**Kick-off: six-axis arm with a flexible parts feeder**

Small assembly firms buy our robot cells to pick loose moulded parts and place them in fixtures. Their parts change several times a week, so track tooling for each part doesn't pay. We need a six-axis arm and, beside it, a feeder that presents any small part to a camera. We expect to build 200 sets a year.

**Arm**
- Payload 3 kg; reach 677 mm from the base axis to the wrist centre.
- Base turn of at least 300°. Base, shoulder and elbow 150°/s, wrist joints 250°/s.
- Repeatability ±0.05 mm.
- Tool face to ISO 9409-1-31.5-4-M5.
- No motor or encoder cable outside: loops sweep parts off the tray.
- If a brake fails at full speed, mechanical stops must catch the base, shoulder and elbow.

**Feeder**
- Parts up to 50 mm long, 25 mm high as they lie, and 40 g.
- At least 12 litres in store, and a backlit picking area of 160 × 200 mm.
- It must turn parts over, put out rejects, and empty itself at a changeover.
- At most 300 mm wide, 370 high, and 1,300 long with its plugs in.
- Operators top it up while it runs. Around the store, gaps between moving and fixed parts must leave 25 mm for fingers.

**Given**
- Table: M10 threads on a 178 mm square for the arm; holes for M8 bolts from below, 150 × 885 mm, for the feeder. The feeder's centreline lies 459 mm from the arm's axis, its bolt rows 289 mm to one side of that axis and 596 mm to the other.
- The cell supplies 6 bar air, vacuum, 24 V at 2 A for the feeder, and RS232. Amplifiers, camera and stop circuit are in its cabinet.

**Limits**
- Two people lift each unit: 40 kg at most.
- Works cost 15,000 dollars a set, without cabinet and camera.
- We are a machine-building shop. There is no money for steel moulds or dies, and two fitters build every set.

# The design

**What the table fixes**

I start with the picking area, because it ties both units together. I put its centre 275 mm from the feeder's front. Its far corner is then 577 mm from the arm's axis. With the tool pointing down, the wrist centre stands 90 mm of wrist and 43 mm of tool above the sheet, which is about 300 mm above the table. So I put the shoulder at 300 mm too, and 150 mm forward of the base axis. The upper arm is 260 mm. The forearm is also 260 mm, set 60 mm off the elbow axis. Reach is 150 + 260 + √(260² + 60²) = 677 mm. The far corner asks for 427 mm from the shoulder, of 527 available.

The worst holding load is the arm stretched level. I estimate 3 kg at 617 mm, wrist 2 kg at 555, forearm 2.8 kg at 400, elbow 4.7 kg at 260 and upper arm 4.8 kg at 130. That makes 58 N m at the shoulder. The same sum at the elbow gives about 20 N m.

**Joints without backlash**

A planetary gearbox with 3 arcminutes of play would let the wrist wander 0.6 mm at 677 mm, against ±0.05 allowed. I take strain-wave units with crossed-roller output bearings on all six axes, so each reducer is also the joint's main bearing. Every servo motor has a brake and an absolute encoder.

| Axis | Motor, ratio | Rated torque | Holding load | Speed |
|---|---|---|---|---|
| J1 base | 200 W, 120:1 | 57 N m | none | 210°/s |
| J2 shoulder | 200 W, 160:1 | 67 | 58 | 170 |
| J3 elbow | 100 W, 120:1 | 28 | 20 | 225 |
| J4 roll | 50 W, 80:1 | 7.8 | 3.2 | 300 |
| J5 bend | 50 W, 80:1 | 5.4 | 3.2 | 300 |
| J6 twist | 30 W, 50:1 | 3.5 | load's offset | 420 |

J2 could share J1's 120:1 unit, but 57 N m falls just short. At 160:1 its motor runs at 28.3 × 161 = 4,560 rpm, under its limit of 5,000.

**Wires inside, so two upper arms**

A single upper arm with wires through hollow joints would need the J2 and J3 motors beside their axes, each with a belt, a shaft and two more bearings. I leave those motors on their axes and split the upper arm instead. The drive member, on one side, is screwed to both reducer outputs and carries the load. At its upper pocket the static bending is about 36 N m on some 10,000 mm³, or 3.6 MPa. The load hangs 120 mm to one side, and the twist from that has yet to be worked out. The cable member, opposite, turns on 6805 ball bearings round hollow journals, and the wires pass through these.

At J4 the wires must follow the axis itself. There I accept a hollow shaft, with the motor beside it on a short belt and a guard tube of 10 mm bore for the wires. J5's motor is 90 mm long and would not fit on the axis beside the wrist in a forearm 92 mm wide. It lies across the forearm 125 mm further back and drives by belt. For J6, a bevel pair fed through the forearm would add backlash and shafts. I stand the small motor in the wrist's tail instead. The tail sweeps about 83 mm round J5, so the fork is 88 mm deep.

Round J1 the harness rolls as a 555 mm loop in a greased polypropylene trough. Across J2, J3 and J5 the wires run loose, without braid, between clamps and under deep covers. Only the 4 mm tool hose runs outside.

**Stops**

With its rotor, J2 at full speed carries ½ × 4.24 kg m² × (2.97 rad/s)² = 19 J, and its weight adds 5 J. I take polyurethane at 1.3 J/cm³, so a Ø25 × 40 buffer holds 25.5 J. J3 needs 11.5 J, and a Ø20 × 30 buffer holds 12.2 J. They meet milled lugs 2.5° outside the working range. J1 has a dog that meets a sleeve on a 12 mm pin.

**A tray that carries, throws and empties**

A separate store beside the picking tray would need a second drive to bring the parts across. So store and picking area lie in line on one tray. A belt could carry the parts, but its loop would have to enclose the lamp and rise with every throw. I use a 4 mm polyamide sheet that slides 15 mm on an aluminium board. A slow stroke carries the parts and a quick one slips under them. A reversing valve swaps the strokes, so the same sheet feeds rejects and leftovers to either end. A gate there lifts 40 mm.

To turn parts over, the whole board kicks up by 1.25°. That takes about 5 J in 0.03 s, or some 170 W, and the 24 V supply gives 48 W. Air does it directly: a 32 mm cylinder pushes with 480 N at 6 bar, against roughly 100 N to lift the tray and a full store. A captive spring takes up the rest of its stroke, 8.7 mm at most, and polyurethane rings stop the board. A second cylinder catches the board on its way down.

The board hinges on a steel leaf 1.5 mm thick with 30 mm free. Its bending stress is 206,000 × 1.5 × 0.0218 / (2 × 30) = 112 MPa, low for hard spring strip, which bears some 400 in repeated bending, and there is no pivot to wear.

The hopper has no floor or drive of its own, which saves a cylinder, a valve and guides. It stands over the tray on brackets. Its inside is 440 × 198 × 168 mm, or 14.6 litres. A silicone flap, set 10 to 50 mm above the sheet, lets one layer out.

Operators' fingers come close to the moving tray here. The rim rises 401 × 0.0218 = 9 mm under the hopper's front, so I set the hopper's shoulder 40 mm above the rim, which leaves 31 mm as the board meets its upper stop ring. At 34 mm just 25 would be left, and the ring then gives a little. To use up the other 6 mm it would have to shrink by 6 × 533 / 401 = 8 mm, half its length. Between rim and side wall only 12 mm is left at rest, so the brackets run 458 of the hopper's 460 mm and cover that gap. The rear gate rises 2 mm from the hopper's back wall. A bent guard, screwed to that wall, encloses the gate over its 40 mm lift and leaves the outlet free.

**Making 200 a year**

Milled from solid, the turret would start as a block of about 330 × 215 × 280 mm, which is 54 kg of aluminium. Die casting needs the steel tools that we can't buy. So the arm's eleven housings and covers are sand-cast in A356, with draft and walls of mostly 5 to 8 mm (3.5 to 4 in the covers), and milled where they meet other pieces. Round pieces are turned. The feeder is mostly routed plate, laser-cut and bent sheet, and routed or milled plastic. The shop breaks the square edges on the cut sheet and plate by hand. Motors, reducers, bearings, belts, cylinders, valves and lamp are bought.

The fitters join the J2, J3 and J6 motors to their reducers on the bench and put each in as a unit. The turret is built separately from the elbow with its forearm and wrist; the drive member joins them, and the cable member and covers follow. J1's motor lifts out through a hatch with its 60.7 mm wave generator, which passes a 63 mm bore, so the arm can stay on the table. The feeder is built upward from its bed, and a side cover opens to the board and valves.

**Check against the brief**

The model that follows still lacks the larger buffers and the finger guards that are asked for below, and they hold up its release.

- Payload and reach: met at 3 kg and 677 mm. The load's centre may lie about 70 mm beyond the flange before J5 passes its rating. The 14 mm suction cup is for the feeder's parts, not for 3 kg.
- Base turn and speeds: met as drawn, with 340°, of which J1's larger buffers must leave 300°; 170°/s at the slowest main joint, 300°/s at the slowest wrist joint.
- Repeatability: to be tested.
- Tool face and table: met, with M5 on 31.5 mm, M10 on 178 mm and M8 at 150 × 885 mm.
- Cables inside: met. Their life is to be tested. The J1 loop bends tightly, and the wires at J2 and J3 twist by roughly 500°/m, about the air hose's limit. Those at J5 twist by 135 / 0.176 = 770°/m. The makers must allow this, or the free lengths must grow.
- Stops: J2 to be tested, J3 missed. With the load's centre at the flange both hold on my figure for polyurethane, with little to spare; the buffer maker's curve must confirm it. 70 mm further out, J3 gains ½ × 3 × (0.427² − 0.357²) × 3.93² = 1.3 J, and 12.8 J is too much for its buffer. J2 gains 1.2 J, which leaves its buffer only 0.3 J to spare. Both joints need larger ones, and lugs worked out for the force. A motor that keeps pushing would overload them, so the amplifiers have to be set to cut the torque as soon as a joint leaves its working range. J3 then has 2.5 / 225 s, or 11 ms, before it meets its buffer; that is to be tested. J1 missed: the stretched arm and J1's rotor carry about 40 J and its 5 cm³ sleeve holds about 6 J. It needs a larger buffer in each direction, 40 cm³ where 40 / 1.3 = 31 would leave nothing to spare, with pin, boss and dog worked out for the force. That may take some of the 40° of base turn to spare.
- Parts: met for size; the gates open 40 mm. Turning over is to be tested, as quick repeated kicks may throw some parts over the 38 mm rims; the kick must then be throttled.
- Store and picking area: met, 14.6 litres and 180 × 240 mm.
- Rejects and emptying: provided for; to be tested.
- Feeder size: met, 272 wide over screw heads, 332 high and 1,171 long with plugs.
- Feeder supply: met, about 0.75 A of 2 A.
- Finger gaps: missed at the flap and the outlet. 31 mm is left under the hopper's shoulder, and brackets and guard cover the narrower gaps beside and behind it. Under the flap, as drawn, a kick leaves 20 − 8.5 = 11.5 mm; a guard in the hopper must keep fingers out. The outlet has to stay free, so a hand can still reach under the rear gate there as it shuts. It needs a bin or chute with a safety switch. Ahead of the hopper the 12 mm between rim and side wall stay, and the cell's screen must keep hands from them.
- Mass: met by estimate for the arm, 30 kg. The feeder comes to about 37 kg, 24 of them in bed, board, shelf and panels: too close to 40 for an estimate. It must be weighed, and the bed pocketed if it is over.
- Cost: not costed; quotes have to settle it. Sand castings, the passive hopper and the single tray serve it. The two fitters have about a day for each set, and a timed build must show whether that is enough.

The stops limit each joint only by itself, so the controller still has to be given a limit that keeps the arm off the feeder. One thing stays with others. Operators fill the hopper within the arm's reach, so the cell needs a fixed screen between it and the arm and picking area, strong enough to stop the arm.

design.py (build123d, millimetres) builds the pieces and their assembly, and ends with product, the parts list, where each made piece names the folder of its shop programs. Its other words: bodies: what moves as one, the first standing still; joins: how the copies of a body hold; joints: a tree, each at 0 in the pose drawn; stops: copies that meet at the end of a range; couples: gears, screws, belts and cables; followers: pushed along until they touch; springs: their two ends; order: each copy with the way it comes from, and how far; show: about six seconds of the product at work; stands: false if it is held, hung or bolted down; mounted: what a wall, door or bench holds; part_of: the larger machine; yearly: how many are made in a year; spec: the ratings, loads, sizes and flows of such a product; drives: what moves each axis; tools: tool points with their payload; harnesses: wires and cables with their ends, holds and runs, cut to length. Part 1 of 5:

FILE: design.py
"""Six-axis arm, 3 kg payload and 677 mm reach, beside an air-driven flexible parts feeder."""

from collections import namedtuple
from functools import cache
from math import atan2, cos, degrees, hypot, pi, radians, sin, tan

from build123d import *


# ---------------------------------------------------------------- places
# A place is a Location whose z points out of the material: the mouth of a hole, the seat of a screw.
PX, NX, PY, NY, PZ, NZ = (1, 0, 0), (-1, 0, 0), (0, 1, 0), (0, -1, 0), (0, 0, 1), (0, 0, -1)
OVER = Rot(180, 0, 0)


def place(point, out, across=None):
    return Location(Plane(point, x_dir=across or (PZ if out[0] else PX), z_dir=out))


def places(out, level, spots):
    """Places on a face square to an axis; spots give the other two coordinates in the order x, y, z."""
    k = [abs(v) for v in out].index(1)
    return [place((*s[:k], level, *s[k:]), out) for s in spots]


def polar(r, angle):
    return r * cos(radians(angle)), r * sin(radians(angle))


def bolt_circle(at, pcd, count, first=None):
    first = 180 / count if first is None else first
    return [at * Pos(*polar(pcd / 2, first + 360 * k / count)) for k in range(count)]


def up(z):
    return Pos(0, 0, z)


def raised(spots, z):
    return [p * up(z) for p in spots]


def both(spots):
    """Each spot and its mirror image in the first coordinate."""
    return [(s * a, b) for a, b in spots for s in (-1, 1)]


# ---------------------------------------------------------------- axes and pose
# In each link's frame x points forward and y to the driven side.
SHOULDER_X, SHOULDER_Z, UPPER_ARM, ELBOW_OFFSET, FOREARM, FLANGE_X = 150, 300, 260, 60, 260, 90
BASE_TURN = 183
POSE = {"J1": 14, "J2": 32, "J3": 28.5, "J4": -5, "J5": 29, "J6": 0}
TRAVEL = {"J1": (-170, 170), "J2": (-45, 150), "J3": (-190, 70), "J4": (-180, 180), "J5": (-135, 135), "J6": (-350, 350)}
TO_J2, TO_J3, TO_J4, TO_J5 = Pos(SHOULDER_X, 0, SHOULDER_Z), up(UPPER_ARM), up(ELBOW_OFFSET), Pos(FOREARM, 0, 0)
TABLE = up(13)  # the face of the cell's table, into which the bolts go 13 deep
BASE = TABLE * Rot(0, 0, BASE_TURN)
TURRET = BASE * Rot(0, 0, POSE["J1"])
UPPER = TURRET * TO_J2 * Rot(0, POSE["J2"], 0)
ELBOW = UPPER * TO_J3 * Rot(0, POSE["J3"], 0)
FORE = ELBOW * TO_J4 * Rot(POSE["J4"], 0, 0)
WRIST = FORE * TO_J5 * Rot(0, POSE["J5"], 0)
HAND = WRIST * Rot(POSE["J6"], 0, 0)
FEEDER = TABLE * Pos(-459, -334)

# ---------------------------------------------------------------- standard sizes
PITCH = {2.5: 0.45, 3: 0.5, 4: 0.7, 5: 0.8, 6: 1, 8: 1.25, 10: 1.5}
CLEAR = {2.5: 2.9, 3: 3.4, 4: 4.5, 5: 5.5, 6: 6.6, 8: 9, 10: 11}
CAP_HEAD = {2.5: (4.5, 2), 3: (5.5, 2.5), 4: (7, 3), 5: (8.5, 4), 6: (10, 5), 8: (13, 6), 10: (16, 8)}  # head, key
CLINCH = {3: (4.2, 6.3, 1.5), 4: (5.4, 7.9, 2)}  # self-clinching nuts: hole, body, height
COUNTERBORE = {3: 6.5, 4: 8, 5: 10, 6: 11}
WALL, DRAFT, STOCK, LEAD_IN, PLAY, GRIP = 5, 1.5, 2.5, 0.5, 0.04, 0.01

Bearing = namedtuple("Bearing", "bore race outside width seat")
B6805, B6803 = Bearing(25, 28.8, 37, 7, 37 - GRIP), Bearing(17, 19.9, 26, 5, 26 - GRIP)  # sealed; seats M6, against a shoulder

# AC servo motors with brake and absolute encoder: flange at z = 0, shaft up
Motor = namedtuple("Motor", "square length flange pilot pcd screw screws shaft shaft_length end_screw")
M200 = Motor(60, 110, 7, 50, 70, 5, 4, 14, 30, 5)
M100 = Motor(40, 105, 5, 30, 46, 4, 2, 8, 25, 3)
M50 = Motor(40, 90, 6, 30, 46, 4, 2, 8, 25, 0)
M30 = Motor(25, 85, 4, 20, 28, 3, 2, 5, 16, 2.5)
SOCKET, BIG_SOCKET = ((11, 7), 4.6), ((11, 8), 6.2)  # mouth, depth: JST PHD 2x3 and DF11 2x4; Micro-Fit 2x3
BRAKE_FROM, ENCODER_FROM, POWER_SOCKET, ENCODER_SOCKET = 0.55, 0.8, 0.68, 0.9  # shares of the motor's length
# The smallest motor has flying leads in place of sockets; they leave it toward the rear
POWER_LEAD, ENCODER_LEAD, LEAD_GROMMET = place((-M30.square / 2 - 2.5, 0, -BRAKE_FROM * M30.length - 12), NZ, PY), place((-4, 4, -M30.length), NZ, PY), (6, 6, 8)

# Strain-wave units with crossed-roller bearing: hat flange at z = 0, output up
Reducer = namedtuple("Reducer", "outside ring ring_pcd ring_screw ring_screws output length pcd screw screws spline adapter")
R25 = Reducer(110, 20, 102, 4, 12, 85, 37, 77, 5, 8, 62, 10)
R20 = Reducer(90, 17, 84, 3, 12, 70, 34, 62, 4, 8, 50, 8)
R17 = Reducer(80, 11, 74, 3, 12, 59, 20, 52, 3, 8, 43, 0)  # sizes 17 and 14 are of the flat series
R14 = Reducer(70, 11, 64, 3, 8, 49, 20, 43, 3, 6, 35, 6)
# J1's reducer lies against a web of the turret; the motor stands on a mount above it, and lifts out through the hatch with its wave generator
MOUNT_D, MOUNT_T, MOUNT_PILOT, MOUNT_SPIGOT, MOUNT_WEB = 85, 10, 63, 6, 8
MOUNT_HOLES = [Pos(*s) for s in both([(13, 35.5), (13, -35.5)])]
R25_ON_WEB = R25._replace(adapter=MOUNT_WEB + MOUNT_T)
WAVE_WEB, WAVE_BORE, WAVE_HUB_Z, O_RING_CORD = 3, 19, 2, 1.5
WAVE_SEAT, WAVE_COLLAR = WAVE_BORE + 3 * GRIP, 21.5
DOWEL, DOWEL_LENGTH, DOWEL_SUNK = 3, 10, 6  # spring pins clock the outputs, which their pilots centre
DOWEL_ROOM = DOWEL_LENGTH - DOWEL_SUNK + 0.5
FACE_CORD, FACE_GROOVE = 1, (1.3, 0.75)  # the O-ring in each output's face; width and depth of its groove
J1_AT = place((0, 0, 121), NZ, NX)
MOUNT_SEAT = J1_AT * up(-MOUNT_WEB) * OVER
J2_AT = place((0, 90, 0), PY, NX)
J3_AT = place((0, 82, 0), PY, NX)
J4_AT = place((43, 0, 0), PX)
J5_AT = place((0, 55, 0), NY)
J6_AT = place((51, 0, 0), PX)


def ring_holes(r, at):
    return bolt_circle(at, r.ring_pcd, r.ring_screws)


def output_holes(r, at):
    return bolt_circle(at, r.pcd, r.screws)


def dowel_holes(r, at, count=1):
    return bolt_circle(at, r.pcd, count, 0)


def motor_holes(m, at):
    return bolt_circle(at, m.pcd, m.screws, 45)


# Belt stages, 1:1, HTD 5M
TEETH, BELT_PITCH, BELT_WIDTH, BELT_BACK = 22, 5, 6, 1.5
PULLEY_D, PULLEY_FLANGE, PULLEY_WIDTH, PULLEY_RIM, GROOVE_WIDTH, GROOVE_DEPTH = 33.9, 37, 8, 1, 3.1, 2.2
BELT_LEVEL, J4_CENTRES, J5_CENTRES, J4_MOTOR_DROP = 20.5, 42.5, 125, 24
PLATE_T, PLATE_SLOTS, PLATE_SLIDE, MOTOR_WINDOW, WINDOW_CORNER, CORED_WINDOW = 4, 27, 3, (45, 42), 3.5, (39, 36)
INPUT_BORE, INPUT_CAP_T, INPUT_CAP_HUB, GUARD_D, GUARD_SEAT, GUARD_BORE, GUARD_X = 13, 3, 6.5, 12, 11.5, 10, (-90, 63, 75)
CAP_SKIRT, SHAFT_SEAL, GUARD_BUSH = (73, 3), (16, 3), (15, 2, 2)  # diameter and length; the bush's lip and socket
SET_ANGLES, FLAT_R, FLAT_LENGTH = [s * 3 * 360 / TEETH for s in (-1, 1)], 8, 8  # two set screws on two flats hold each input pulley
SLIDING_SEAT, END_FLOAT = B6803.bore - 2 * GRIP, 0.5  # the second bearing of a shaft or axis floats

# Hollow journals opposite the reducers, and posts for cable ties
Journal = namedtuple("Journal", "flange thick pilot pcd screw bore")
BIG_JOURNAL, SMALL_JOURNAL = Journal(74, 5, 48, 61, 4, 21), Journal(68, 3, 52, 59.5, 3, 13)
JOURNAL_AT = place((0, -62, 0), NY)
JOURNAL_BEARING, JOURNAL_PILOT, JOURNAL_BOSS, CLIP_T = 10, 3, 12, 1.2
JOURNAL_CLIP = JOURNAL_BEARING + B6805.width
JOURNAL_POST = place((-33, JOURNAL_AT.position.Y + JOURNAL_BOSS, -8), PY)
JOURNAL_GROOVE, SHAFT_GROOVE = 23.9, 16.2  # DIN 471 for shafts of 25 and 17
POST_D, POST_LENGTH, POST_STUD = 7, 16, 5
POST_WASHER = (4.3, 12, 1)  # screwed on the tip of each tie post in the arm, it keeps the tie on
# Zero marks: a hole on each side of a joint; the two pins of a gauge enter them only at the angle at which that axis's encoder is set.
MARK_D, MARK_DEPTH = 3, 2


def round_y(r, angle, y):
    """A place on a hub about y, at an angle forward of upright."""
    return Rot(0, angle, 0) * place((0, y, r), PZ)


# ---------------------------------------------------------------- pedestal
FOOT, FOOT_T, FOOT_CLIP, FOOT_BOLT, SPOT_FACE = 210, 11, 8, 89, 22
DRUM_R, DRUM_TOP, DRUM_WALL, DRUM_FLOOR = 104, 116, 8, 9
COLUMN_R, COLUMN_TOP, DECK_Z, DECK_SEAT, DECK_D = 55, 87, 72, 74, 87
BOX_X, BOX_WIDTH, BOX_TOP, BOX_WINDOW, BOX_MID = -140, 124, 100, (100, 72), 52
# J1 stop: just beyond the controller's limits, a dog under the turret's nose meets a buffer on the connector box
STOP_AT, STOP_PIN, STOP_BUFFER, STOP_BOSS = Pos(-117, 0, 105), (12, 35), (22, 18), 34
STOP_HOLE = (STOP_PIN[0] - 3 * GRIP, STOP_PIN[1] - STOP_BUFFER[1])
DOG_X, DOG_WIDTH, DOG_Z = (106.5, 122), 12, 108
FOOT_DOWELS, FOOT_DOWEL = places(NZ, 0, [(-66, s * 95) for s in (-1, 1)]), 6  # H7, for two pins in the cell's table
J1_MARK = Rot(0, 0, 10)
DRUM_MARK = J1_MARK * place((0, 2 - DRUM_R, DRUM_TOP - 8), NY)
FOOT_HOLES = places(PZ, FOOT_T - 1, both([(FOOT_BOLT, FOOT_BOLT), (FOOT_BOLT, -FOOT_BOLT)]))
PANEL_AT = place((BOX_X, 0, BOX_MID), NX, NY)
PANEL_SIZE, PANEL_T = (120, 92), 2
PANEL_HOLES = [Pos(*s) for s in both([(55, 39), (55, -39)])]
POWER_INLET, SIGNAL_INLET, AIR_INLET, INLET_HOLE = Pos(-28, -13), Pos(12, -13), Pos(39, -22), 28
INLET_FLAT, INLET_THREAD = 13, 6  # the receptacles go in from behind, ready wired, and D-holes keep them from turning
PEDESTAL_EARTH, LUG_T = place((-COLUMN_R - 8, 0, 60), NX), 0.8
BATTERY_AT, BATTERY_BOARD = Pos(0, 20, -6) * OVER, (76, 28)
BATTERY_HOLES, CELL_Y = [Pos(x, 0) for x in (-34, 34)], -4
LOOP_R, LOOP_ANGLE, LOOP_CLAMP_BORE = 76, 222, 13
# The cable loop rolls in a greased trough of welded polypropylene, which is notched from below for the window and the column's bosses
TROUGH_R, TROUGH_T, TROUGH_FLOOR, TROUGH_HIGH, TROUGH_NOTCH, TROUGH_SLOT = (61, 90), 2, 3, 101, (76, 79), 16  # the notch: arc and height
TROUGH_SLEEVE, TROUGH_WALL = TROUGH_R[0] - TROUGH_T, TROUGH_R[1]  # inside radii: the floor's two edges locate them
TROUGH_AT, TROUGH_HOLES = up(DRUM_FLOOR), bolt_circle(Pos(), 140, 3, 0)
BASE_CLAMP = place((-COLUMN_R - 11, 0, 34), NX, NY)  # behind the window

# ---------------------------------------------------------------- turret
SKIRT_Z, DISC_Z, DISC_TOP, DISC_R, DISC_NOSE = 117, 125, 139, 107, 124
NECK_HALF, NECK_X, CHIN_ANGLE, BARREL_R, ROOF_ANGLE = 65, 98, 40, 53, 25
HOUSE_HALF, HOUSE_X, HOUSE_R = 83, 66, 101
BELL_R, BELL_Y, MOTOR_PASS = 69, (66, 102), 88
LIFT_PADS, LIFT_PAD_Z, LIFT_PAD_SIZE, LIFT_PAD_Y, LIFT_HOLES = (41, -33), 198, (54, 15), 88, 38
ROOF_AT = TO_J2 * Rot(0, -ROOF_ANGLE, 0) * up(BARREL_R + 2)
HATCH_AT, HATCH, HATCH_RIM, HATCH_T = ROOF_AT * Pos(-158, 0, 2), (116, 96), 12, 2
HATCH_HOLES = [Pos(*s) for s in both([(HATCH[0] / 2 + 6, 28), (HATCH[0] / 2 + 6, -28)]) + [(0, HATCH[1] / 2 + 6), (0, -HATCH[1] / 2 - 6)]]
CABLE_HOLE, CABLE_HOLE_D = place((-LOOP_R - 2, 0, SKIRT_Z), NZ), 30
TURRET_CLAMP = Rot(0, 0, LOOP_ANGLE) * place((LOOP_R - 11, 0, SKIRT_Z), NZ, NY)
TURRET_PILLARS = places(PZ, SKIRT_Z + 7, [(-58, s * 38) for s in (-1, 1)])
SHOULDER_MARK = 98
TURRET_MARKS = [J1_MARK * place((0, -DRUM_R, SKIRT_Z + 4), NY), TO_J2 * round_y(BELL_R - 1, SHOULDER_MARK, BELL_Y[1] - 4)]

# ---------------------------------------------------------------- upper arm
DRIVE_Y, DRIVE_HUB_Y = (103, 143), 89
DRIVE_INNER, DRIVE_OUTER = (68, 52, -19, 46), (54, 47, -15, 41)  # shoulder radius, elbow radius, rear edge, front edge
CABLE_Y, CABLE_OUTLINE = (-70, -96), (50, 50, -14, 47)
MEMBER_COVER = (34, 30, 5)  # depth, draft, height of the screw seats: the wires leave both journals in a wide arc under it
# A retainer holds each bearing's outer ring against its shoulder, so that the cable member is located both ways
RETAINER, RETAINER_PCD = (B6805.outside - 3, 56, 2), 46
RETAINER_SEATS, RETAINER_HOLES = [axis * JOURNAL_AT * up(JOURNAL_CLIP) for axis in (Pos(), TO_J3)], bolt_circle(Pos(), RETAINER_PCD, 3, 0)
GREASE_PORTS, GREASE_ROOM_Y = (25, 19), 133
CABLE_MID = (CABLE_OUTLINE[2] + CABLE_OUTLINE[3]) / 2
CABLE_COVER_HOLES = [(x, UPPER_ARM / 2 + s * z) for x, z in [(-30, 161), (30, 161), (-8, 45), (41, 45)] for s in (-1, 1)]
MEMBER_CLIP, MEMBER_CLIP_BORE = place((24, CABLE_Y[0] - 12, 112), NY, NZ), 9.5  # nearer the shoulder, as J3 turns further than J2
MEMBER_EARTH = place((28, CABLE_Y[0] - 14, UPPER_ARM / 2 + 12), NY, NZ)
MEMBER_MARKS = [round_y(65, SHOULDER_MARK, 112), TO_J3 * round_y(50, 12, 93)]
HUB_SCREWS = [round_y(57.5, 94, 133), TO_J3 * round_y(48, -35, 133)]  # they close the threads for the gauge's bracket

# ---------------------------------------------------------------- elbow
# Sections across the housing and its cover: x, half width, bottom, top, corner radius
ELBOW_SPLIT, ELBOW_NECK_X, ELBOW_NECK_R, ELBOW_BOSS_R, ELBOW_BOSS_Y = -62, 60, 46, 50, 88
ELBOW_ROWS = [(ELBOW_SPLIT, 66, -44, 93, 18), (0, 67.5, -54, 105, 27), (33, 66.5, -50, 103, 30), (46, 59, -41, 97, 32), (52, 50, -30, 88, 34)]
HOOD_ROWS = [ELBOW_ROWS[0], (-99, 64.5, -21, 90, 17), (-119, 63, 12, 87, 16), (-125, 60, 26, 83, 14), (-127, 55, 33, 78, 10)]
HOOD_WALL, HOOD_SEAT, BULKHEAD_T = 4, 22, 8
HOOD_HOLES = places(NX, ELBOW_SPLIT, [(-58, 14), (58, 0), (-22, 83), (22, 83)])
ELBOW_WINDOW = ((-17, 1), (66, 66))  # centre and size in the bulkhead
J4_MOTOR_AT = TO_J4 * Rot(-J4_MOTOR_DROP, 0, 0) * Pos(0, J4_CENTRES, 0) * Rot(J4_MOTOR_DROP, 0, 0) * place((ELBOW_SPLIT, 0, 0), NX, NY)
J4_REAR_AT = TO_J4 * place((ELBOW_SPLIT, 0, 0), NX)
EYE_PLACES = places(PZ, 103, [(22, -32), (16, 30)])
USER_PORT = place((24, 4, 107), PZ)
ELBOW_NIPPLE, NIPPLE_STEM = Rot(0, -90, 0) * place((0, 77, 49.5), PZ), 26
GREASE_WAY, GREASE_WAY_D = place((R20.outside / 2, 0, ELBOW_NIPPLE.position.Y - J3_AT.position.Y), PX), 3.4  # on through the adapter to the reducer
ELBOW_AIR = place((18, 6, -51), NZ)
ELBOW_POST, ELBOW_EARTHS = place((ELBOW_SPLIT, -42, 52), NX), places(NX, ELBOW_SPLIT, [(-26, 46), (34, -20)])
J4_BOSS = 11  # behind the hat flange
ELBOW_MARKS = [round_y(ELBOW_BOSS_R, 102, ELBOW_BOSS_Y - 4), TO_J4 * Rot(-25, 0, 0) * place((ELBOW_NECK_X - 3.5, 0, ELBOW_NECK_R), PZ)]

# ---------------------------------------------------------------- hard stops of J2 and J3
# Just beyond each of the controller's limits, a polyurethane buffer on one link meets a milled face of the other; its stud goes in with threadlocker
OVERRUN, SHOULDER_BUFFER, ELBOW_BUFFER, BUFFER_STUD, BUFFER_THREAD = 2.5, (25, 40), (20, 30), 10, 11
J2_ENDS, J3_ENDS = [(TRAVEL[j][0] - OVERRUN, TRAVEL[j][1] + OVERRUN) for j in ("J2", "J3")]
LUG_TOP, LUG_STOCK, ELBOW_LUG, ELBOW_LUG_ROOM, ELBOW_DOG_TIP = 100, 3, 164, 110, 82.5


def facing(at, buffer, turn):
    """The place at a buffer's other end, in the frame of the link that is turned so far against this one."""
    return Rot(0, -turn, 0) * at * up(buffer[1]) * OVER


# J2 forward: a dog on the shoulder hub meets the buffer on the bell's lug
BELL_SEAT = Rot(0, 11, 0) * place((30, 88.5, 83), NX)
HUB_FACE = facing(BELL_SEAT, SHOULDER_BUFFER, J2_ENDS[1])
# J2 backward: the buffer on a post of the shank meets a pad on the house's corner
HOUSE_FACE = place((-113, 80, 16), PZ, NX)
SHANK_SEAT = facing(HOUSE_FACE, SHOULDER_BUFFER, J2_ENDS[0])
# J3: the two buffers on the elbow's lug meet one dog on the elbow hub, each from its side
ELBOW_SEATS = [Rot(0, ELBOW_LUG + s * 27, 0) * place((-s * ELBOW_BUFFER[1] / 2, 91, 64), (s, 0, 0)) for s in (-1, 1)]
DOG_FACES = [TO_J3 * facing(at, ELBOW_BUFFER, -end) for at, end in zip(ELBOW_SEATS, J3_ENDS)]


def stop_cuts(faces, buffer, out):
    """Mouth, outline and depth of the pockets whose walls are these faces; out: the side from which they are milled."""
    d, wide = buffer[0], 11
    mouths = [place((f * Pos(2, 0, wide / 2)).position + Vector(out) * (d / 2 + 1), out, f.x_axis.direction) for f in faces]
    return [(mouth, (1.6 * d, wide, 4.5), d + 2) for mouth in mouths]


TURRET_CUTS = stop_cuts([TO_J2 * BELL_SEAT, TO_J2 * HOUSE_FACE], SHOULDER_BUFFER, PY)
MEMBER_CUTS = stop_cuts([HUB_FACE, SHANK_SEAT], SHOULDER_BUFFER, NY) + stop_cuts(DOG_FACES, ELBOW_BUFFER, NY)
ELBOW_CUTS = stop_cuts(ELBOW_SEATS, ELBOW_BUFFER, PY)

# ---------------------------------------------------------------- forearm and wrist
ROOT_X, ROOT_R, FORE_X, FORE_HIGH, NOSE_R, FORE_HALF = 61, 45.5, 70, 44.5, 43, 46
FORK_X, FORK_HALF, FORK_CORNER, FORE_ROOM_X, ACCESS_D = 172, 38, 7.5, (73, 166), 59
FORK_LENGTH = 150
FORE_MARKS = [Rot(-25, 0, 0) * place((ROOT_X + 4, 0, ROOT_R), PZ), place((FOREARM, 4 - FORE_HALF, -NOSE_R), NZ)]
FORE_EARTH = place((186, -FORE_HALF, -14), NY)
BELT_COVER, WIRE_COVER, COVER_WALL = (30.5, 3, 19), (23, 8, 4), 3.5  # depth, draft, height of the screw seats
COVER_HOLES = [(x, s * z) for x, z in [(179, 37), (FOREARM + 35.5, 17)] for s in (-1, 1)]
J5_MOTOR_AT = place((FOREARM - J5_CENTRES, FORE_HALF, 0), PY, NX)
SMALL_JOURNAL_AT = place((FOREARM, -FORE_HALF, 0), NY)
FORE_POST = place((100, -28, 39), NZ)
CHEEK_CLIP, CHEEK_CLIP_BORE = place((182, -FORE_HALF, 22), NY), 4
CLIPS = {"root": place((78, 0, FORE_HIGH + 1), PZ, (0.3, -1, 0)), "fork": place((215, -FORE_HALF - WIRE_COVER[0], 20), NY, (1, 0, -0.7))}
CLIP_BORE, CLIP_WALL = 4, 1
WRIST_TAIL, WRIST_BAND, WRIST_HALF, WRIST_BOSS_R = -68, (44, 53), 36.5, 30
WRIST_ROWS = [(WRIST_TAIL, 28.5, -36.5, 36.5, 6), (WRIST_BAND[0], 31, -39, 39, 8)]
WRIST_ROOM, WRIST_ROOM_X, WRIST_PASS, WRIST_SEAT_Y, ACCESS_HOLE = (48, 62, 16), 33, 38, 25, 8
TAIL_AT, TAIL_T, TAIL_CROWN, TAIL_HIGH = place((WRIST_TAIL, 0, 0), NX), 3, 50, 12
TAIL_HOLES = [Pos(*s) for s in both([(30.5, 22), (30.5, -22)])]
WRIST_MARK, WRIST_EARTH = place((0, -18, -38), NZ), place((WRIST_TAIL + 8, 0, -26), NX)
WRIST_CLIP = place((WRIST_TAIL + 22, 0, 26), NX, NY)  # it clamps the harness on the moving side of J5
BAND_SCREW = Rot(-135, 0, 0) * place((sum(WRIST_BAND) / 2, 0, 46), PZ)  # it closes the thread for the gauge's bracket
NOSE_D, NOSE_X, NOSE_SEAT = 74, (53, 70), 64
NOSE_MARK = place((-NOSE_D / 2, 0, 14), NX)
# Tool flange to ISO 9409-1-31.5-4-M5
FLANGE_D, FLANGE_PILOT, FLANGE_RECESS, FLANGE_PCD, FLANGE_PIN, FLANGE_STEP, FLANGE_SEAT, FLUTE = 56, 40, 20, 31.5, 5, 6, 14, 6.2
FLANGE_AT, FLANGE_MARK = place((FLANGE_X, 0, 0), PX), place((-FLANGE_D / 2, 0, -12), NX)
TOOL_D, TOOL_T, NOZZLE_D, NOZZLE_LENGTH, AIR_WAY = 60, 11, 16, 11, 2.5
NOZZLE_THREAD, NOZZLE_STUD, NOZZLE_FLATS, FLATS_Z, PORT_SPOT, FITTING_LENGTH = 5, 5, 13, 2, 10, 14
TOOL_PIN_HOLE = FLANGE_PIN - 2 * GRIP
CUP_D, CUP_LENGTH = 14, 23  # with the cup on a part, the swivel ring stays above the tray's rim
SWIVEL_BORE, SWIVEL_ROOT, SWIVEL_T, SWIVEL_GROOVES = 48, 46.3, 9.5, [(0.9, 2.2), (3.1, 6.4), (7.3, 8.6)]
SWIVEL_ANGLE = 90
SWIVEL_TURN = Rot(0, 0, SWIVEL_ANGLE)
# A pin in an ear of the swivel ring reaches back into a notch of the nose cap, and comes away with the tool
STAY_R, STAY_ANGLE, STAY_PIN, STAY_EAR, STAY_NOTCH = 33, 45, (4, 35), 9, (4.1, 6)
STAY_AT, STAY_HOLE = Pos(*polar(STAY_R, STAY_ANGLE), SWIVEL_T), STAY_PIN[0] - 2 * GRIP
DISC_PORT = place((0, SWIVEL_ROOT / 2, SWIVEL_T / 2), PY)
TOOL_PORT = place((TOOL_D / 2 - 0.5, 0, SWIVEL_T / 2), PX)

# ---------------------------------------------------------------- feeder: origin under the middle of its front, y to the rear
FEEDER_WIDTH, FEEDER_LENGTH, BED_T, SIDE_TOP, SHEET = 262, 1070, 12, 168, 2
SIDE_FOOT, SIDE_LIP, SIDE_RADIUS, END_FLANGE, END_TOP = 28, 11, 4, 24, 158
SIDE_FOOT_HOLES = [(111, y) for y in (50, 370, 700, 1020)]
END_HOLES = [(15, z) for z in (25, 140)]
BOND_AT = place((-FEEDER_WIDTH / 2, 395, 30), NX)  # the screw for the cell's bonding strap
# Window in the right side, to board, valves and cylinders
SERVICE_AT, SERVICE_WINDOW, SERVICE_RIM = place((FEEDER_WIDTH / 2, 400, 68), PX, PY), (560, 68), 14
SERVICE_HOLES = [Pos(x, s * (SERVICE_WINDOW[1] + SERVICE_RIM) / 2) for x in (-270, 0, 270) for s in (-1, 1)]
BOARD_HALF, BOARD_Y, BOARD_Z, BOARD_T = 119, (5, 1065), 150, 10
BOARD_TOP = BOARD_Z + BOARD_T
PICK_Y, PICK_WINDOW, BOARD_NOTCH = 275, (180, 240), (99, 70)  # the notch, half width and depth, gives the drawer's load headroom
FEED_HALF, FEED_Y, FEED_T, STROKE = 105.5, (3, 1052), 4, 15
FEED_PLAY = (1.2, 0.6)  # at each side and above: polyamide swells
RIM_GUIDE = FEED_HALF + FEED_PLAY[0], BOARD_TOP + FEED_T + FEED_PLAY[1]
RIM_INSIDE, RIM_FOOT, RIM_OUTSIDE, RIM_STEP, RIM_TOP, RIM_SCREW_X = 103, 117, 120, 180, 202, 111.5
GATE_T, GATE_ROD_Y, GATE_LIFT, SLIP, RIM_EDGE = 24, 13, 40, 0.3, 3
# A bar is clamped on each pair of rods between two nuts, which set and lock its height; the gate sits over the bar, and the wiper's screws hold it there
GATE_BAR, GATE_BAR_Z, GATE_NUT, NUT_ROOM = 10, 165, (4, 7, 3.2), 18
WIPER_T, WIPER_HOLES = 3, (-55, 55)
RIM_LENGTH = FEEDER_LENGTH - 2 * (GATE_T + 1)
RIM_HOLES = [190 * (k - 2.5) for k in range(6)]
HOPPER_Y, HOPPER_Z, HOPPER_T = (584, 1044), (190, 332), 10
# Each side ends in a bevelled lip that laps inside the rim; its shoulder and the bracket stay 31 above the rim at full bounce, where a finger needs 25
LIP_T, LIP_GAP, LIP_BEVEL, HOPPER_SHOULDER = 3, 1, 2.5, 242
HOPPER_HALF, HOPPER_MID, HOPPER_LENGTH = RIM_INSIDE - LIP_GAP - LIP_T, sum(HOPPER_Y) / 2, HOPPER_Y[1] - HOPPER_Y[0]
BRACKET_LENGTH, BRACKET_EDGE, BRACKET_Z, BRACKET_T, BRACKET_HOLES = 458, 360, (120, HOPPER_SHOULDER, 268), 3, (150, 135, 257)
BACK_HOLES = (254, 318)
# A guard on the hopper's back encloses the purge gate over its whole lift, and leaves the outlet below free
GATE_GUARD_Y, GATE_GUARD_Z = (HOPPER_Y[1], FEEDER_LENGTH + 6), (SIDE_TOP + 2, BOARD_TOP + FEED_T + GATE_LIFT, 248, 274)
GATE_GUARD_THREADS = places(PY, HOPPER_Y[1], [(s * 80, 264) for s in (-1, 1)])
# A clear gate across the hopper's mouth holds the heap back; its flap, 80 Shore A, is set in slots to pass one layer of parts, and gives way to a part that jumps under it
METER_Z, METER_GAP, METER_RANGE, FLAP_T, FLAP_HIGH, FLAP_STRIP, FLAP_HOLES = 236, 20, (10, 50), 5, 86, (20, 6), (-55, 55)
DRAWER_HALF, DRAWER_Y, DRAWER_Z, DRAWER_LIP, DRAWER_T, DRAWER_CURVE = 104, (-22, 150), (118, 145), 157, 1, 10
# Drawn out, the drawer stands open under the front gate; it runs in grooved slides, whose ball plungers click into its walls there and when it is shut
DRAWER_OPEN, DRAWER_WALL, DRAWER_PLAY, PANEL_GAP, SLIDE_HIGH = 50, 138, 0.6, 1.8, 26
PLUNGER, BALL_D, BALL_OUT, BALL_STROKE, CLICK_HOLE = (6, 7), 5, 1.1, (-1.1, 0.4), 3.1
CLICK_Z, PLUNGER_HOLE = (DRAWER_Z[0] + DRAWER_WALL) / 2, PLUNGER[0] - 0.2
SHELF_Y, SHELF_HALF, SHELF_Z, SHELF_T = (26, 435), 118, 112, 4
SHELF_TOP = SHELF_Z + SHELF_T
PILLAR_SPOTS, SLIDE_Y, SLIDE_LENGTH, SLIDE_X, SLIDE_HOLES = both([(92, 107), (92, 412)]), 87, 126, 111, (-45, 45)
LAMP_SIZE, LAMP_HOLES, SENSOR_Y = (200, 240, 16), both([(95, PICK_Y - 100), (95, PICK_Y + 100)]), 418
SENSOR_D, SENSOR_LENGTH, SENSOR_GAP = 18, 60, 3  # it tells when the tray has come to rest
HINGE_Y, LEAF_SIZE, LEAF_SPAN, BAR_SIZE, LEAF_HOLES = 985, (180, 70, 1.5), 25, (180, 20, 10), (-70, 0, 70)
LEAF_Z = BOARD_Z - BAR_SIZE[2] - LEAF_SIZE[2]
Ram = namedtuple("Ram", "bore stroke square length holes screw")  # compact air cylinders
RAM, FLIP_RAM, ROD_D, ROD_OUT = Ram(25, STROKE, 40, 50, 15.5, 4), Ram(32, 20, 45, 55, 17, 5), 12, 6
FLIP_AT, DAMPER_AT = Pos(0, 495, BED_T) * Rot(0, 0, 90), Pos(0, 555, BED_T)
FEED_AT = place((0, 760, BOARD_Z - RAM.square / 2), PY)
DRIVER_SIZE, DRIVER_HOLES = (36, 12, 40), (-11, 11)
DRIVER_Y = FEED_AT.position.Y + RAM.length + ROD_OUT + DRIVER_SIZE[1] / 2
ROD_TOP, FLIP_ROD_TOP = (BED_T + ram.length + ROD_OUT for ram in (RAM, FLIP_RAM))
# The flip spring, 47 N/mm, is captive on the rod between a seat and a sliding cap; the cap rests clear of the tray, whose whole weight lies on its stop
SPRING_D, SPRING_WIRE, SPRING_COILS, SPRING_LENGTH, SPRING_FREE = 36, 5, 4.5, 60, 62
SPRING_FLANGE, SPRING_SPIGOT, SPRING_STEM = (SPRING_D + 2, 5), (SPRING_D - 2 * SPRING_WIRE - 0.6, 4), 12
CAP_GAP, CAP_GUIDE, CAP_BORE, CAP_WASHER = 1, 12, 19, (6.4, 18, 1.6)
BUFFER_T, DAMPER_REACH = 7, 5  # run out, the damper stands so far into the swing: it catches the tray, and sets it down as it runs in
# The tray swings between two rings above and below a fixed bar; stopped short on its way up, it throws the parts
BOUNCE, STOP_Y, STOP_BAR, STOP_POSTS, STOP_RING, STOP_SLEEVE = 1.25, 452, (80, 30, 10), (-30, 30), (22, 16), (7, 10)
KEY_HOLE = 11  # in the springboard, over the five screws that hold the tray
STOP_BAR_TOP = BOARD_Z - STOP_RING[1]
SLEEVE_LENGTH = round(2 * STOP_RING[1] + STOP_BAR[2] + (HINGE_Y - STOP_Y) * tan(radians(BOUNCE)))
OVERTRAVEL = round(FLIP_RAM.stroke - CAP_GAP - (HINGE_Y - FLIP_AT.position.Y - SPRING_FLANGE[0] / 2) * tan(radians(BOUNCE)), 1)  # what the spring takes, with the tray at its upper stop
HOSE_D, SUPPLY_HOSE_D, PORT_D, PORT_HIGH = 4, 8, 8, 7
VALVE_PITCH, VALVE_COUNT = 16, 5
VALVES_AT, VALVES_SIZE, VALVES_HOLES = Pos(0, 675, BED_T), (110, 60, 42), [Pos(x, 0) for x in (-50, 50)]
VALVE_PORTS = [places(PZ, VALVES_SIZE[2] + PORT_HIGH, [(VALVE_PITCH * (k - 2), y) for y in (-12, 12)]) for k in range(VALVE_COUNT)]
VALVES_SUPPLY, VALVES_SOCKET = places(NY, -VALVES_SIZE[1] / 2, [(-42, 9), (40, 9)])
# The reversing valve crosses the feed cylinder's two lines, and with them its throttled and its quick stroke
REVERSER_AT, REVERSER_SIZE, REVERSER_FOOT, REVERSER_HOLES = Pos(58, 778, BED_T), (26, 50, 34), 4, [Pos(0, y) for y in (-31, 31)]
REVERSER_INLETS = places(PZ, REVERSER_SIZE[2] + PORT_HIGH, [(0, y) for y in (-12, 12)])
REVERSER_OUTLETS = places(NX, -REVERSER_SIZE[0] / 2 - PORT_HIGH, [(y, 14) for y in (-12, 12)])
REVERSER_SOCKET = place((0, -REVERSER_SIZE[1] / 2, 22), NY)
HOSE_TIES = (145, 290, 435)
BED_POSTS = {"front": (-4, 90), "flip": (-72, 575), "units": (56, 400), "valves": (50, 535), "reverser": (66, 665),
             **{f"{name} {y}": (s * 76, y) for name, s in (("left", -1), ("right", 1)) for y in (*HOSE_TIES, 860)}}
CONTROL_AT, CONTROL_BOARD, PCB_T, PCB_LIFT = Pos(0, 200, BED_T + 8), (120, 80), 1.6, 8
CONTROL_HOLES = [Pos(*s) for s in both([(55, 35), (55, -35)])]
CONTROL_SOCKETS = {  # title, x, y, nets by pin
    "J1": ("24 V", -38, -32, "VIN GND"),
    "J2": ("RS232", -8, -32, "TXD RXD GND"),
    "J3": ("signals", 32, -32, "IN1 IN2 IN3 IN4 OUT1 OUT2 COM"),
    "J4": ("valves", -10, 32, "+24V FLIP DAMP FEED REJECT PURGE"),
    "J5": ("backlight", 20, 32, "+24V LAMP"),
    "J6": ("sensor", 38, 32, "+24V SENSE GND"),
    "J8": ("reverser", 8, 32, "+24V BACK"),
}
TABLE_HOLES = both([(75, 45), (75, 930)])  # M8 threads for bolts that come up through the cell's table
CONSOLE, CONSOLE_T, CONSOLE_WINDOW, CONSOLE_HOLES = (160, 45, 32), 1.5, (124, 11), both([(69, 19)])
CONSOLE_WINDOW_Z, SOCKET_Z, POWER_CUT = 20, 14, 18
AIR_AT, POWER_AT, SERIAL_AT, PARALLEL_AT = places(NY, -CONSOLE[1], [(x, SOCKET_Z) for x in (-56, -33, -2, 46)])
DSUB = {9: (17, 25, 31, 19.3), 25: (39, 47, 53, 41.3)}  # D-sub shells E and B to IEC 60807-3: shell, screw spacing, flange, rear body
DSUB_BODY, DSUB_ROOM = 10.7, (1.2, 0.7)  # the rear body's height, and what the standard's cut-out adds to it
FAR_END = Pos(0, FEEDER_LENGTH) * Rot(0, 0, 180)
ENDS = [Pos(), FAR_END]
GATE_RODS = [end * place((x, GATE_ROD_Y, BOARD_Z), PZ, PY) for end in ENDS for x in (-RIM_SCREW_X, RIM_SCREW_X)]
WORKPIECE = (40, 24, 13)
WORKPIECES = [Pos(-75 + 49 * (k % 4) + 3 * (k // 4 % 2), 215 + 48 * (k // 4), BOARD_TOP + FEED_T) * Rot(0, 0, 67 * k) for k in range(32) if k != 3]


# ================================================================ features
BELOW, ABOVE = (Align.CENTER, Align.CENTER, Align.MAX), (Align.CENTER, Align.CENTER, Align.MIN)


def holes(spots, d, depth, above=0):
    with Locations(*raised(spots, above)):
        Cylinder(d / 2, depth + above, align=BELOW, mode=Mode.SUBTRACT)


def tapped(spots, m, depth):
    """Blind threads, drilled three pitches deeper."""
    holes(spots, m, depth)
    holes(spots, round(m - PITCH[m], 1), depth + 3 * PITCH[m])


def counterbored(seats, m, through, deep):
    holes(seats, CLEAR[m], through)
    holes(seats, COUNTERBORE[m], 0, deep)


def countersunk(spots, m, through):
    holes(spots, CLEAR[m], through)
    with Locations(*spots):
        Cone(m / 2, 1.12 * m, 0.62 * m, align=BELOW, mode=Mode.SUBTRACT)


def zero_marks(spots):
    holes(spots, MARK_D, MARK_DEPTH, 1.5)


def dowel_seat(r, at):
    """The blind hole for the pin of the reducer whose hat flange lies there."""
    holes(dowel_holes(r, at * up(r.length) * OVER), DOWEL, DOWEL_ROOM)


def seat(at, d, depth):
    """A bore with its lead-in."""
    holes([at], d, depth)
    with Locations(at):
        Cone(d / 2 - LEAD_IN, d / 2 + LEAD_IN, 2 * LEAD_IN, align=BELOW, mode=Mode.SUBTRACT)


def bosses(spots, d, depth, draft=2, mode=Mode.ADD):
    """Cast bosses whose tops lie at the spots."""
    with Locations(*spots):
        Cone(d / 2 + depth * tan(radians(draft)), d / 2, depth, align=BELOW, mode=mode)


def slab(at, size, radius, height, taper=0, mode=Mode.ADD):
    with BuildSketch(Plane(at)) as outline:
        RectangleRounded(*size, radius)
    extrude(outline.sketch, height, taper=taper, mode=mode)


def block(xs, ys, zs, mode=Mode.ADD):
    with Locations(tuple(sum(v) / 2 for v in (xs, ys, zs))):
        Box(*(abs(v[1] - v[0]) for v in (xs, ys, zs)), mode=mode)


def turned(steps, bores=(), edge=0.4, mode=Mode.ADD):
    """A body of revolution about z from rising steps (diameter, from, to), outside and inside, with broken edges."""
    outer = [(d / 2, z) for d, *span in steps for z in span]
    inner = [(d / 2, z) for d, *span in bores or [(0, steps[0][1], steps[-1][2])] for z in span]
    corners, points = [Vector(p) for p in outer + inner[::-1]], []
    for a, b, c in zip(corners[-1:] + corners, corners, corners[1:] + corners[:1]):
        cut = min(edge, (a - b).length / 2.5, (c - b).length / 2.5)
        convex = (b - a).cross(c - b).Z > 0 and b.X > 0 and cut > 0.15
        points += [b + (a - b).normalized() * cut, b + (c - b).normalized() * cut] if convex else [b]
    with BuildSketch(Plane.XZ) as profile:
        Polygon(*points, align=None)
    revolve(profile.sketch, Axis.Z, mode=mode)


def side(y):
    """The plane at y on which a sketch's coordinates are x and z; it faces -y."""
    return Plane.XZ.offset(-y)


def lofted(rows, wall=0, mode=Mode.ADD):
    """A body through rounded sections across x."""
    sections = []
    for x, half, low, high, radius in rows:
        with BuildSketch(Plane.YZ.offset(x)) as section:
            with Locations((0, (low + high) / 2)):
                RectangleRounded(2 * (half - wall), high - low - 2 * wall, radius - wall)
        sections.append(section.sketch.face())
    loft(sections, ruled=True, mode=mode)


def lug_outline(at, corners, y):
    """A section across y, its corners along the x and z of a place."""
    with BuildSketch(side(y)) as outline:
        Polygon(*[(p.X, p.Z) for p in ((at * Pos(a, 0, b)).position for a, b in corners)], align=None)
        fillet(outline.vertices(), 3)
    return outline.sketch.face()


def stop_lug(at, corners, root, tip):
    extrude(lug_outline(at, corners, root), abs(tip - root), dir=PY if tip > root else NY, taper=DRAFT)


def stop_faces(cuts, seats):
    for mouth, (*size, radius), depth in cuts:
        slab(mouth, size, radius, -depth, mode=Mode.SUBTRACT)
    tapped(seats, 6, BUFFER_THREAD)


def fold(path, thick, radius, plane, width):
    """A strip of sheet, width along the plane's normal; the metal lies left of the path."""
    radii = radius if isinstance(radius, list) else [radius] * (len(path) - 2)
    outer = [Vector(p) for p in path]
    lefts = [Vector(0, 0, 1).cross(b - a).normalized() for a, b in zip(outer, outer[1:])]
    inner = [p + (a + b) * (thick / (1 + a.dot(b))) for p, a, b in zip(outer, lefts[:1] + lefts, lefts + lefts[-1:])]
    with BuildSketch(plane) as strip:
        Polygon(*outer, *inner[::-1], align=None)
        for k, r in enumerate(radii, 1):
            turns_left = lefts[k - 1].cross(lefts[k]).Z > 0
            for corner, outside in ((outer[k], turns_left), (inner[k], not turns_left)):
                fillet(strip.vertices().sort_by_distance(corner)[0], r + thick * outside)
    extrude(strip.sketch, width, dir=plane.z_dir)

# ================================================================ the arm's castings
@cache
def pedestal_skin():
    with BuildPart() as skin:
        with BuildSketch() as foot:
            Rectangle(FOOT, FOOT)
            chamfer(foot.vertices(), FOOT_CLIP)
            fillet(foot.vertices(), 5)
        extrude(amount=FOOT_T, taper=2)
        fillet(skin.edges().group_by(Axis.Z)[-1], 1.5)
        with Locations(up(2)):
            Cone(DRUM_R, DRUM_R - 2.2, DRUM_TOP - 2, align=ABOVE)
        slab(Pos(BOX_X + 37, 0), (82, BOX_WIDTH + 4), 4, BOX_TOP, taper=1.1)  # connector box
        bosses([STOP_AT], STOP_BOSS, 7)
    return skin.part


@cache
def pedestal_room():
    """The ring in which the cable loop rolls, and the connector box"""
    with BuildPart() as room:
        turned([(2 * (DRUM_R - DRUM_WALL - 1), DRUM_FLOOR, DRUM_TOP + 10)], edge=0)
        fillet(room.edges().sort_by(Axis.Z)[0], 3)
        bosses([up(COLUMN_TOP)], 2 * COLUMN_R, COLUMN_TOP, mode=Mode.SUBTRACT)
        slab(PANEL_AT * up(10), BOX_WINDOW, 8, -72)
        bosses([BASE_CLAMP, PEDESTAL_EARTH], 12, 14, mode=Mode.SUBTRACT)
    return room.part


@cache
def column_hollow():
    with BuildPart() as hollow:
        bosses([up(DECK_Z)], 2 * (COLUMN_R - DRUM_WALL), DECK_Z + 10)
        fillet(hollow.edges().sort_by(Axis.Z)[-1], 3)
    return hollow.part


J1_OUTPUT_SEATS = output_holes(R25, place((0, 0, DECK_SEAT), NZ))


def make_pedestal():
    with BuildPart() as part:
        add(pedestal_skin())
        add([pedestal_room(), column_hollow()], mode=Mode.SUBTRACT)
        split(bisect_by=Plane.YZ.offset(BOX_X))
        seat(up(COLUMN_TOP), R25.output, COLUMN_TOP - J1_AT.position.Z + R25.length)
        holes([place((0, 0, DECK_SEAT), NZ)], DECK_D, 0, 3)
        holes(J1_OUTPUT_SEATS, CLEAR[R25.screw], 12)
        holes(FOOT_HOLES, CLEAR[10], FOOT_T)
        holes(FOOT_HOLES, SPOT_FACE, 0, 2)
        tapped([PANEL_AT * h for h in PANEL_HOLES], 4, 10)
        tapped([BASE_CLAMP, PEDESTAL_EARTH], 4, 9)
        holes([TROUGH_AT * h for h in TROUGH_HOLES], 3, DRUM_FLOOR)
        holes([STOP_AT], *STOP_HOLE)
        holes(FOOT_DOWELS, FOOT_DOWEL, FOOT_T)
        dowel_seat(R25, J1_AT)
        zero_marks([DRUM_MARK])
    return part.part


def turret_neck(wall):
    """The narrow part that leans forward to the shoulder barrel."""
    r = BARREL_R - wall
    chin, crown = (Vector(SHOULDER_X, SHOULDER_Z) + Vector(polar(r, a)) for a in (CHIN_ANGLE - 90, ROOF_ANGLE + 90))
    front, floor = NECK_X - wall, DISC_Z + 2
    with BuildPart() as neck:
        with BuildSketch(side(0)) as outline:
            with BuildLine():
                Polyline(crown, (30, crown.Y - (crown.X - 30) * tan(radians(ROOF_ANGLE))), (30, floor), (front, floor),
                         (front, chin.Y - (chin.X - front) * tan(radians(CHIN_ANGLE))), chin)
                ThreePointArc(chin, (SHOULDER_X + r, SHOULDER_Z), crown)
            make_face()
            fillet([v for v in outline.vertices() if v.X < front + 1], 10)
        extrude(amount=NECK_HALF - wall, dir=NY, taper=DRAFT)
        fillet(neck.edges().group_by(Axis.Y)[0], 4)
        mirror(about=Plane.XZ)
    return neck.part


def turret_house(wall):
    """The wide part over the J1 motor, under a sloping roof."""
    with BuildPart() as house:
        with BuildSketch(Plane.XY.offset(DISC_Z + 4)) as plan:
            Circle(HOUSE_R - wall)
            Rectangle(HOUSE_R, 2 * HOUSE_R, align=(Align.MIN, Align.CENTER))
            front, half = HOUSE_X - wall, HOUSE_HALF - wall
            Polygon((-110, -half), (front + 4, -half), (front - 2, half), (-110, half), align=None, mode=Mode.INTERSECT)
            fillet(plan.vertices(), 12)
        extrude(amount=220)
        split(bisect_by=Plane(ROOF_AT * up(-wall) * Rot(-DRAFT, 0, 0)), keep=Keep.BOTTOM)
        fillet(house.faces().sort_by(Axis.Z)[-1].edges(), 8 - wall)
        split(bisect_by=Plane.XZ, keep=Keep.BOTTOM)
        mirror(about=Plane.XZ)
    return house.part


@cache
def turret_skin():
    with BuildPart() as skin:
        with BuildSketch(Plane.XY.offset(DISC_Z)):
            with BuildLine():
                CenterArc((0, 0), DISC_R, 90, 180)
                FilletPolyline((0, -DISC_R), (DISC_NOSE, -DISC_R), (DISC_NOSE, DISC_R), (0, DISC_R), radius=DISC_R - 4)
            make_face()
        extrude(amount=20, dir=PZ)
        split(bisect_by=Plane(up(DISC_TOP + 2) * Rot(-1.1, 0, 0)), keep=Keep.BOTTOM)
        split(bisect_by=Plane(up(DISC_Z) * Rot(1.1, 0, 0)))
        fillet(skin.faces().sort_by(Axis.Z)[-1].edges(), 5)
        split(bisect_by=Plane.XZ, keep=Keep.BOTTOM)
        mirror(about=Plane.XZ)
        with Locations(up(SKIRT_Z)):
            Cylinder(DRUM_R, DISC_Z + 3 - SKIRT_Z, align=ABOVE)
        add([turret_house(0), turret_neck(0)])
        bosses([TO_J2 * place((0, BELL_Y[1], 0), PY)], 2 * BELL_R - 2, BELL_Y[1] - BELL_Y[0], DRAFT)
        bosses([TO_J2 * place((0, BELL_Y[0] - 8, 0), NY)], 2 * BARREL_R - 8, 8, 60)
        with BuildSketch(side(HOUSE_HALF - 1), side(1 - HOUSE_HALF), mode=Mode.PRIVATE) as pads:  # pads for the shipping brackets
            with Locations(*[(x, LIFT_PAD_Z) for x in LIFT_PADS]):
                SlotOverall(LIFT_PAD_SIZE[0] + 2, LIFT_PAD_SIZE[1] + 2, rotation=90)
        for pad in pads.sketch.faces():
            extrude(pad, LIFT_PAD_Y - HOUSE_HALF + 1, dir=PY if pad.center().Y > 0 else NY)
        with Locations((2, HOUSE_HALF - 10, DISC_TOP + 5)):  # blister below the pads
            Sphere(29, arc_size1=-25, align=None)
    return skin.part


@cache
def stop_dog(stock=0):
    with BuildPart() as dog:
        with BuildSketch(side(0)):
            Polygon((DRUM_R - 4, DISC_Z + 3), (DRUM_R - 4, DOG_Z), (DOG_X[1], DOG_Z), (DOG_X[1], DISC_Z + 3), align=None)
        extrude(amount=DOG_WIDTH / 2, dir=NY, taper=DRAFT)
        mirror(about=Plane.XZ)
        holes([up(SKIRT_Z)], 2 * (DOG_X[0] - stock), SKIRT_Z - DOG_Z + 1)
    return dog.part


@cache
def turret_lugs():
    """J2's lug on the bell and its pad on the house"""
    with BuildPart() as lugs:
        stop_lug(TO_J2 * BELL_SEAT, [(-28, LUG_STOCK), (13, LUG_STOCK), (4, -19), (-42, -20)], 76, LUG_TOP)
        pad = TO_J2 * HOUSE_FACE * up(LUG_STOCK) * Rot(DRAFT, 0, 0)
        bosses([pad], SHOULDER_BUFFER[0] + 1, 15)
        bosses([pad * up(-35) * OVER], 5, 20, 29)
    return lugs.part


@cache
def hatch_pad():
    with BuildPart() as pad:
        slab(HATCH_AT, [v + 2 * HATCH_RIM for v in HATCH], 24, -12)
    return pad.part


@cache
def turret_room():
    with BuildPart() as room:
        add([turret_house(WALL), turret_neck(WALL)])
        with Locations(up(SKIRT_Z)):
            Box(260, 260, DISC_Z + WALL - SKIRT_Z, align=ABOVE, mode=Mode.SUBTRACT)
        with BuildSketch(Plane.XY.offset(SKIRT_Z + 7)):
            with Locations((-HOUSE_R / 2, 0)):
                Rectangle(2 * HOUSE_R, 2 * (HOUSE_HALF - WALL - 2))
            Rectangle(NECK_X - WALL - 4, 2 * (NECK_HALF - WALL - 6), align=(Align.MIN, Align.CENTER))
            Circle(HOUSE_R - WALL - 2, mode=Mode.INTERSECT)
        extrude(amount=10)
        bosses([MOUNT_SEAT * up(MOUNT_WEB)], R25.outside + 10, 15, mode=Mode.SUBTRACT)
        bosses([TO_J2 * JOURNAL_AT * up(-JOURNAL_BOSS) * OVER], BIG_JOURNAL.flange + 6, 12, mode=Mode.SUBTRACT)
        add(hatch_pad(), mode=Mode.SUBTRACT)
        slab(HATCH_AT * up(5), HATCH, 14, -20)
        with Locations(MOUNT_SEAT * up(STOCK), TO_J2 * place((0, BELL_Y[1] + 5, 0), NY)):
            Cylinder(MOTOR_PASS / 2, 55, align=ABOVE)
        with Locations(up(SKIRT_Z - 5)):
            Cylinder(MOUNT_PILOT / 2 - STOCK, 25, align=ABOVE)
    return room.part


def journal_seat(axis):
    at = axis * JOURNAL_AT
    holes([axis * JOURNAL_POST], 4, JOURNAL_BOSS)
    holes([at], BIG_JOURNAL.flange + 1, 0, 8)
    seat(at, BIG_JOURNAL.pilot, 14)
    holes(bolt_circle(at, BIG_JOURNAL.pcd, 4), BIG_JOURNAL.screw, 12.5)


def drive_seat(r, at, mouth, behind, thread):
    """The bore for a reducer and what lies behind its flange; mouth: from that flange to the casting's face."""
    seat(at * up(mouth), r.outside, mouth + behind)
    tapped(ring_holes(r, at * up(-behind)), r.ring_screw, thread)


def make_turret():
    with BuildPart() as part:
        add([turret_skin(), hatch_pad(), stop_dog(), turret_lugs()])
        add(turret_room(), mode=Mode.SUBTRACT)
        drive_seat(R25, J1_AT, J1_AT.position.Z - SKIRT_Z, 0, 11.5)
        seat(J1_AT, MOUNT_PILOT, MOUNT_WEB)
        holes([MOUNT_SEAT], MOTOR_PASS, 0, STOCK)
        holes([MOUNT_SEAT * h for h in MOUNT_HOLES], 4, MOUNT_WEB)
        drive_seat(R25, TO_J2 * J2_AT, BELL_Y[1] - J2_AT.position.Y, R25.adapter, 11.5)
        journal_seat(TO_J2)
        seat(CABLE_HOLE, CABLE_HOLE_D, 8)
        holes([TURRET_CLAMP], 4, 8)
        holes(TURRET_PILLARS, 5, 8)
        zero_marks(TURRET_MARKS)
        stop_faces(TURRET_CUTS, [TO_J2 * BELL_SEAT])
        holes([HATCH_AT * h for h in HATCH_HOLES], 4, 12.5)
        for out in (PY, NY):
            holes(places(out, out[1] * LIFT_PAD_Y, [(x, LIFT_PAD_Z + s * LIFT_HOLES / 2) for x in LIFT_PADS for s in (-1, 1)]), 6, 11)
    return part.part


def member_outline(y, sizes, inset=0):
    """Two hubs and the shank between them, which lies forward of the line of the axes."""
    shoulder, elbow, rear, front = sizes
    with BuildSketch(side(y)) as outline:
        Polygon((rear + inset, 0), (front - inset, 0), (front - inset, UPPER_ARM), (rear + inset, UPPER_ARM), align=None)
        with Locations(Rot(0, 0, 90)):
            Circle(shoulder - inset)
        with Locations(Pos(0, UPPER_ARM) * Rot(0, 0, -90)):
            Circle(elbow - inset)
        fillet(outline.vertices(), 20 + inset)
    return outline.sketch.face()


@cache
def drive_member_skin():
    with BuildPart() as skin:
        loft([member_outline(DRIVE_Y[0], DRIVE_INNER), member_outline(DRIVE_Y[1], DRIVE_OUTER)], ruled=True)
        fillet(skin.edges().group_by(Axis.Y)[-1], 6)
        reach = DRIVE_Y[0] - DRIVE_HUB_Y
        bosses([TO_J3 * place((0, DRIVE_HUB_Y, 0), NY)], 2 * ELBOW_BOSS_R, reach, 2)
    return skin.part


def braced_lug(at, head, foot, spread, tip, lean):
    """A lug on the drive member's inner side. Its brace shares the corners of its head, spreads wider than its foot, and leans into the flank."""
    stop_lug(at, head + foot, DRIVE_Y[0], tip)
    extrude(lug_outline(at, head + spread, DRIVE_Y[0]), hypot(*lean), dir=lean)


@cache
def drive_member_lugs():
    """J2's dog and post, and J3's dog"""
    inner, passing = DRIVE_Y[0], BELL_R + 2
    with BuildPart() as lugs:
        braced_lug(HUB_FACE, [(13, LUG_STOCK), (11, -14), (-17, -31)], [(-40, -32), (-36, LUG_STOCK)], [(-48, -38), (-28, 36)], 76, (26, 35, 35))
        with BuildSketch() as way:  # the dog passes between the bell and the house's corner
            Polygon((0, 70), (110, 70), (110, 99), (79, 75), (passing, 75), (passing, inner), (0, inner), align=None)
            fillet(way.vertices().sort_by_distance((passing, inner))[0], 3)
        revolve(axis=Axis.Y, mode=Mode.SUBTRACT)
        braced_lug(SHANK_SEAT, [(13, LUG_STOCK), (12, -10)], [(-5, -28), (-26, -8), (-24, LUG_STOCK)], [(6, -44), (-50, 14)], 67, (31, 32, 0))
        split(bisect_by=Plane(SHANK_SEAT * Rot(0, 0, -45) * place((12, 0, 0), PX)), keep=Keep.BOTTOM)  # the belt cover passes the post's tip
        braced_lug(TO_J3 * Rot(0, ELBOW_LUG + sum(J3_ENDS) / 2 + 180, 0), [(14.5, 75), (-14.5, 75)], [(-11, 44), (11, 44)], [(-20, 35), (20, 35)], ELBOW_DOG_TIP, (37, 32, -9))
    return lugs.part


@cache
def drive_member_pockets():
    """On the inner side, with a rib between them; the lower one leaves a thick wall under the post"""
    with BuildPart() as pockets:
        for z, width in ((103, 36), (170, 56)):
            slab(place((DRIVE_INNER[3] - 4.5 - width / 2, DRIVE_Y[0], z), PY), (width, 62), 12, 32, taper=6)
        fillet(pockets.edges().group_by(Axis.Y)[-1], 4)
    return pockets.part


DRIVE_FACES = [place((0, DRIVE_Y[1], z), PY) for z in (0, UPPER_ARM)]
J2_OUTPUT_SEATS, J3_OUTPUT_SEATS = output_holes(R25, DRIVE_FACES[0] * up(-5.5)), output_holes(R20, DRIVE_FACES[1] * up(-4.5))
GREASE_PLUGS = [face * Pos(*polar(r, -45), -3) for face, r in zip(DRIVE_FACES, GREASE_PORTS)]
GREASE_NIPPLES = [face * Pos(*polar(r, 135)) for face, r in zip(DRIVE_FACES, GREASE_PORTS)]


def make_drive_member():
    with BuildPart() as part:
        add([drive_member_skin(), drive_member_lugs()])
        add(drive_member_pockets(), mode=Mode.SUBTRACT)
        for r, at, inner, face in ((R25, J2_AT, DRIVE_Y[0], DRIVE_FACES[0]), (R20, TO_J3 * J3_AT, DRIVE_HUB_Y, DRIVE_FACES[1])):
            heads = r.ring + r.ring_screw + 1
            holes([at * up(heads)], r.outside + 2, heads + at.position.Y - inner)
            seat(at * up(heads) * OVER, r.output, r.length - heads)
            holes([at * up(r.length) * OVER], r.spline, GREASE_ROOM_Y - at.position.Y - r.length)
            holes(dowel_holes(r, face, 2), DOWEL, 30)
        counterbored(J2_OUTPUT_SEATS, R25.screw, 25, 6)
        counterbored(J3_OUTPUT_SEATS, R20.screw, 25, 6)
        holes(GREASE_PLUGS + GREASE_NIPPLES, 6, 11)
        holes(GREASE_PLUGS, 12, 0, 4)
        tapped(raised(HUB_SCREWS, 2), 5, 7)
        zero_marks(MEMBER_MARKS)
        holes([TO_J3 * place((0, DRIVE_HUB_Y, 0), NY)], ELBOW_LUG_ROOM, 0, 10)  # the dog passes round the elbow's boss
        stop_faces(MEMBER_CUTS, [SHANK_SEAT])
    return part.part
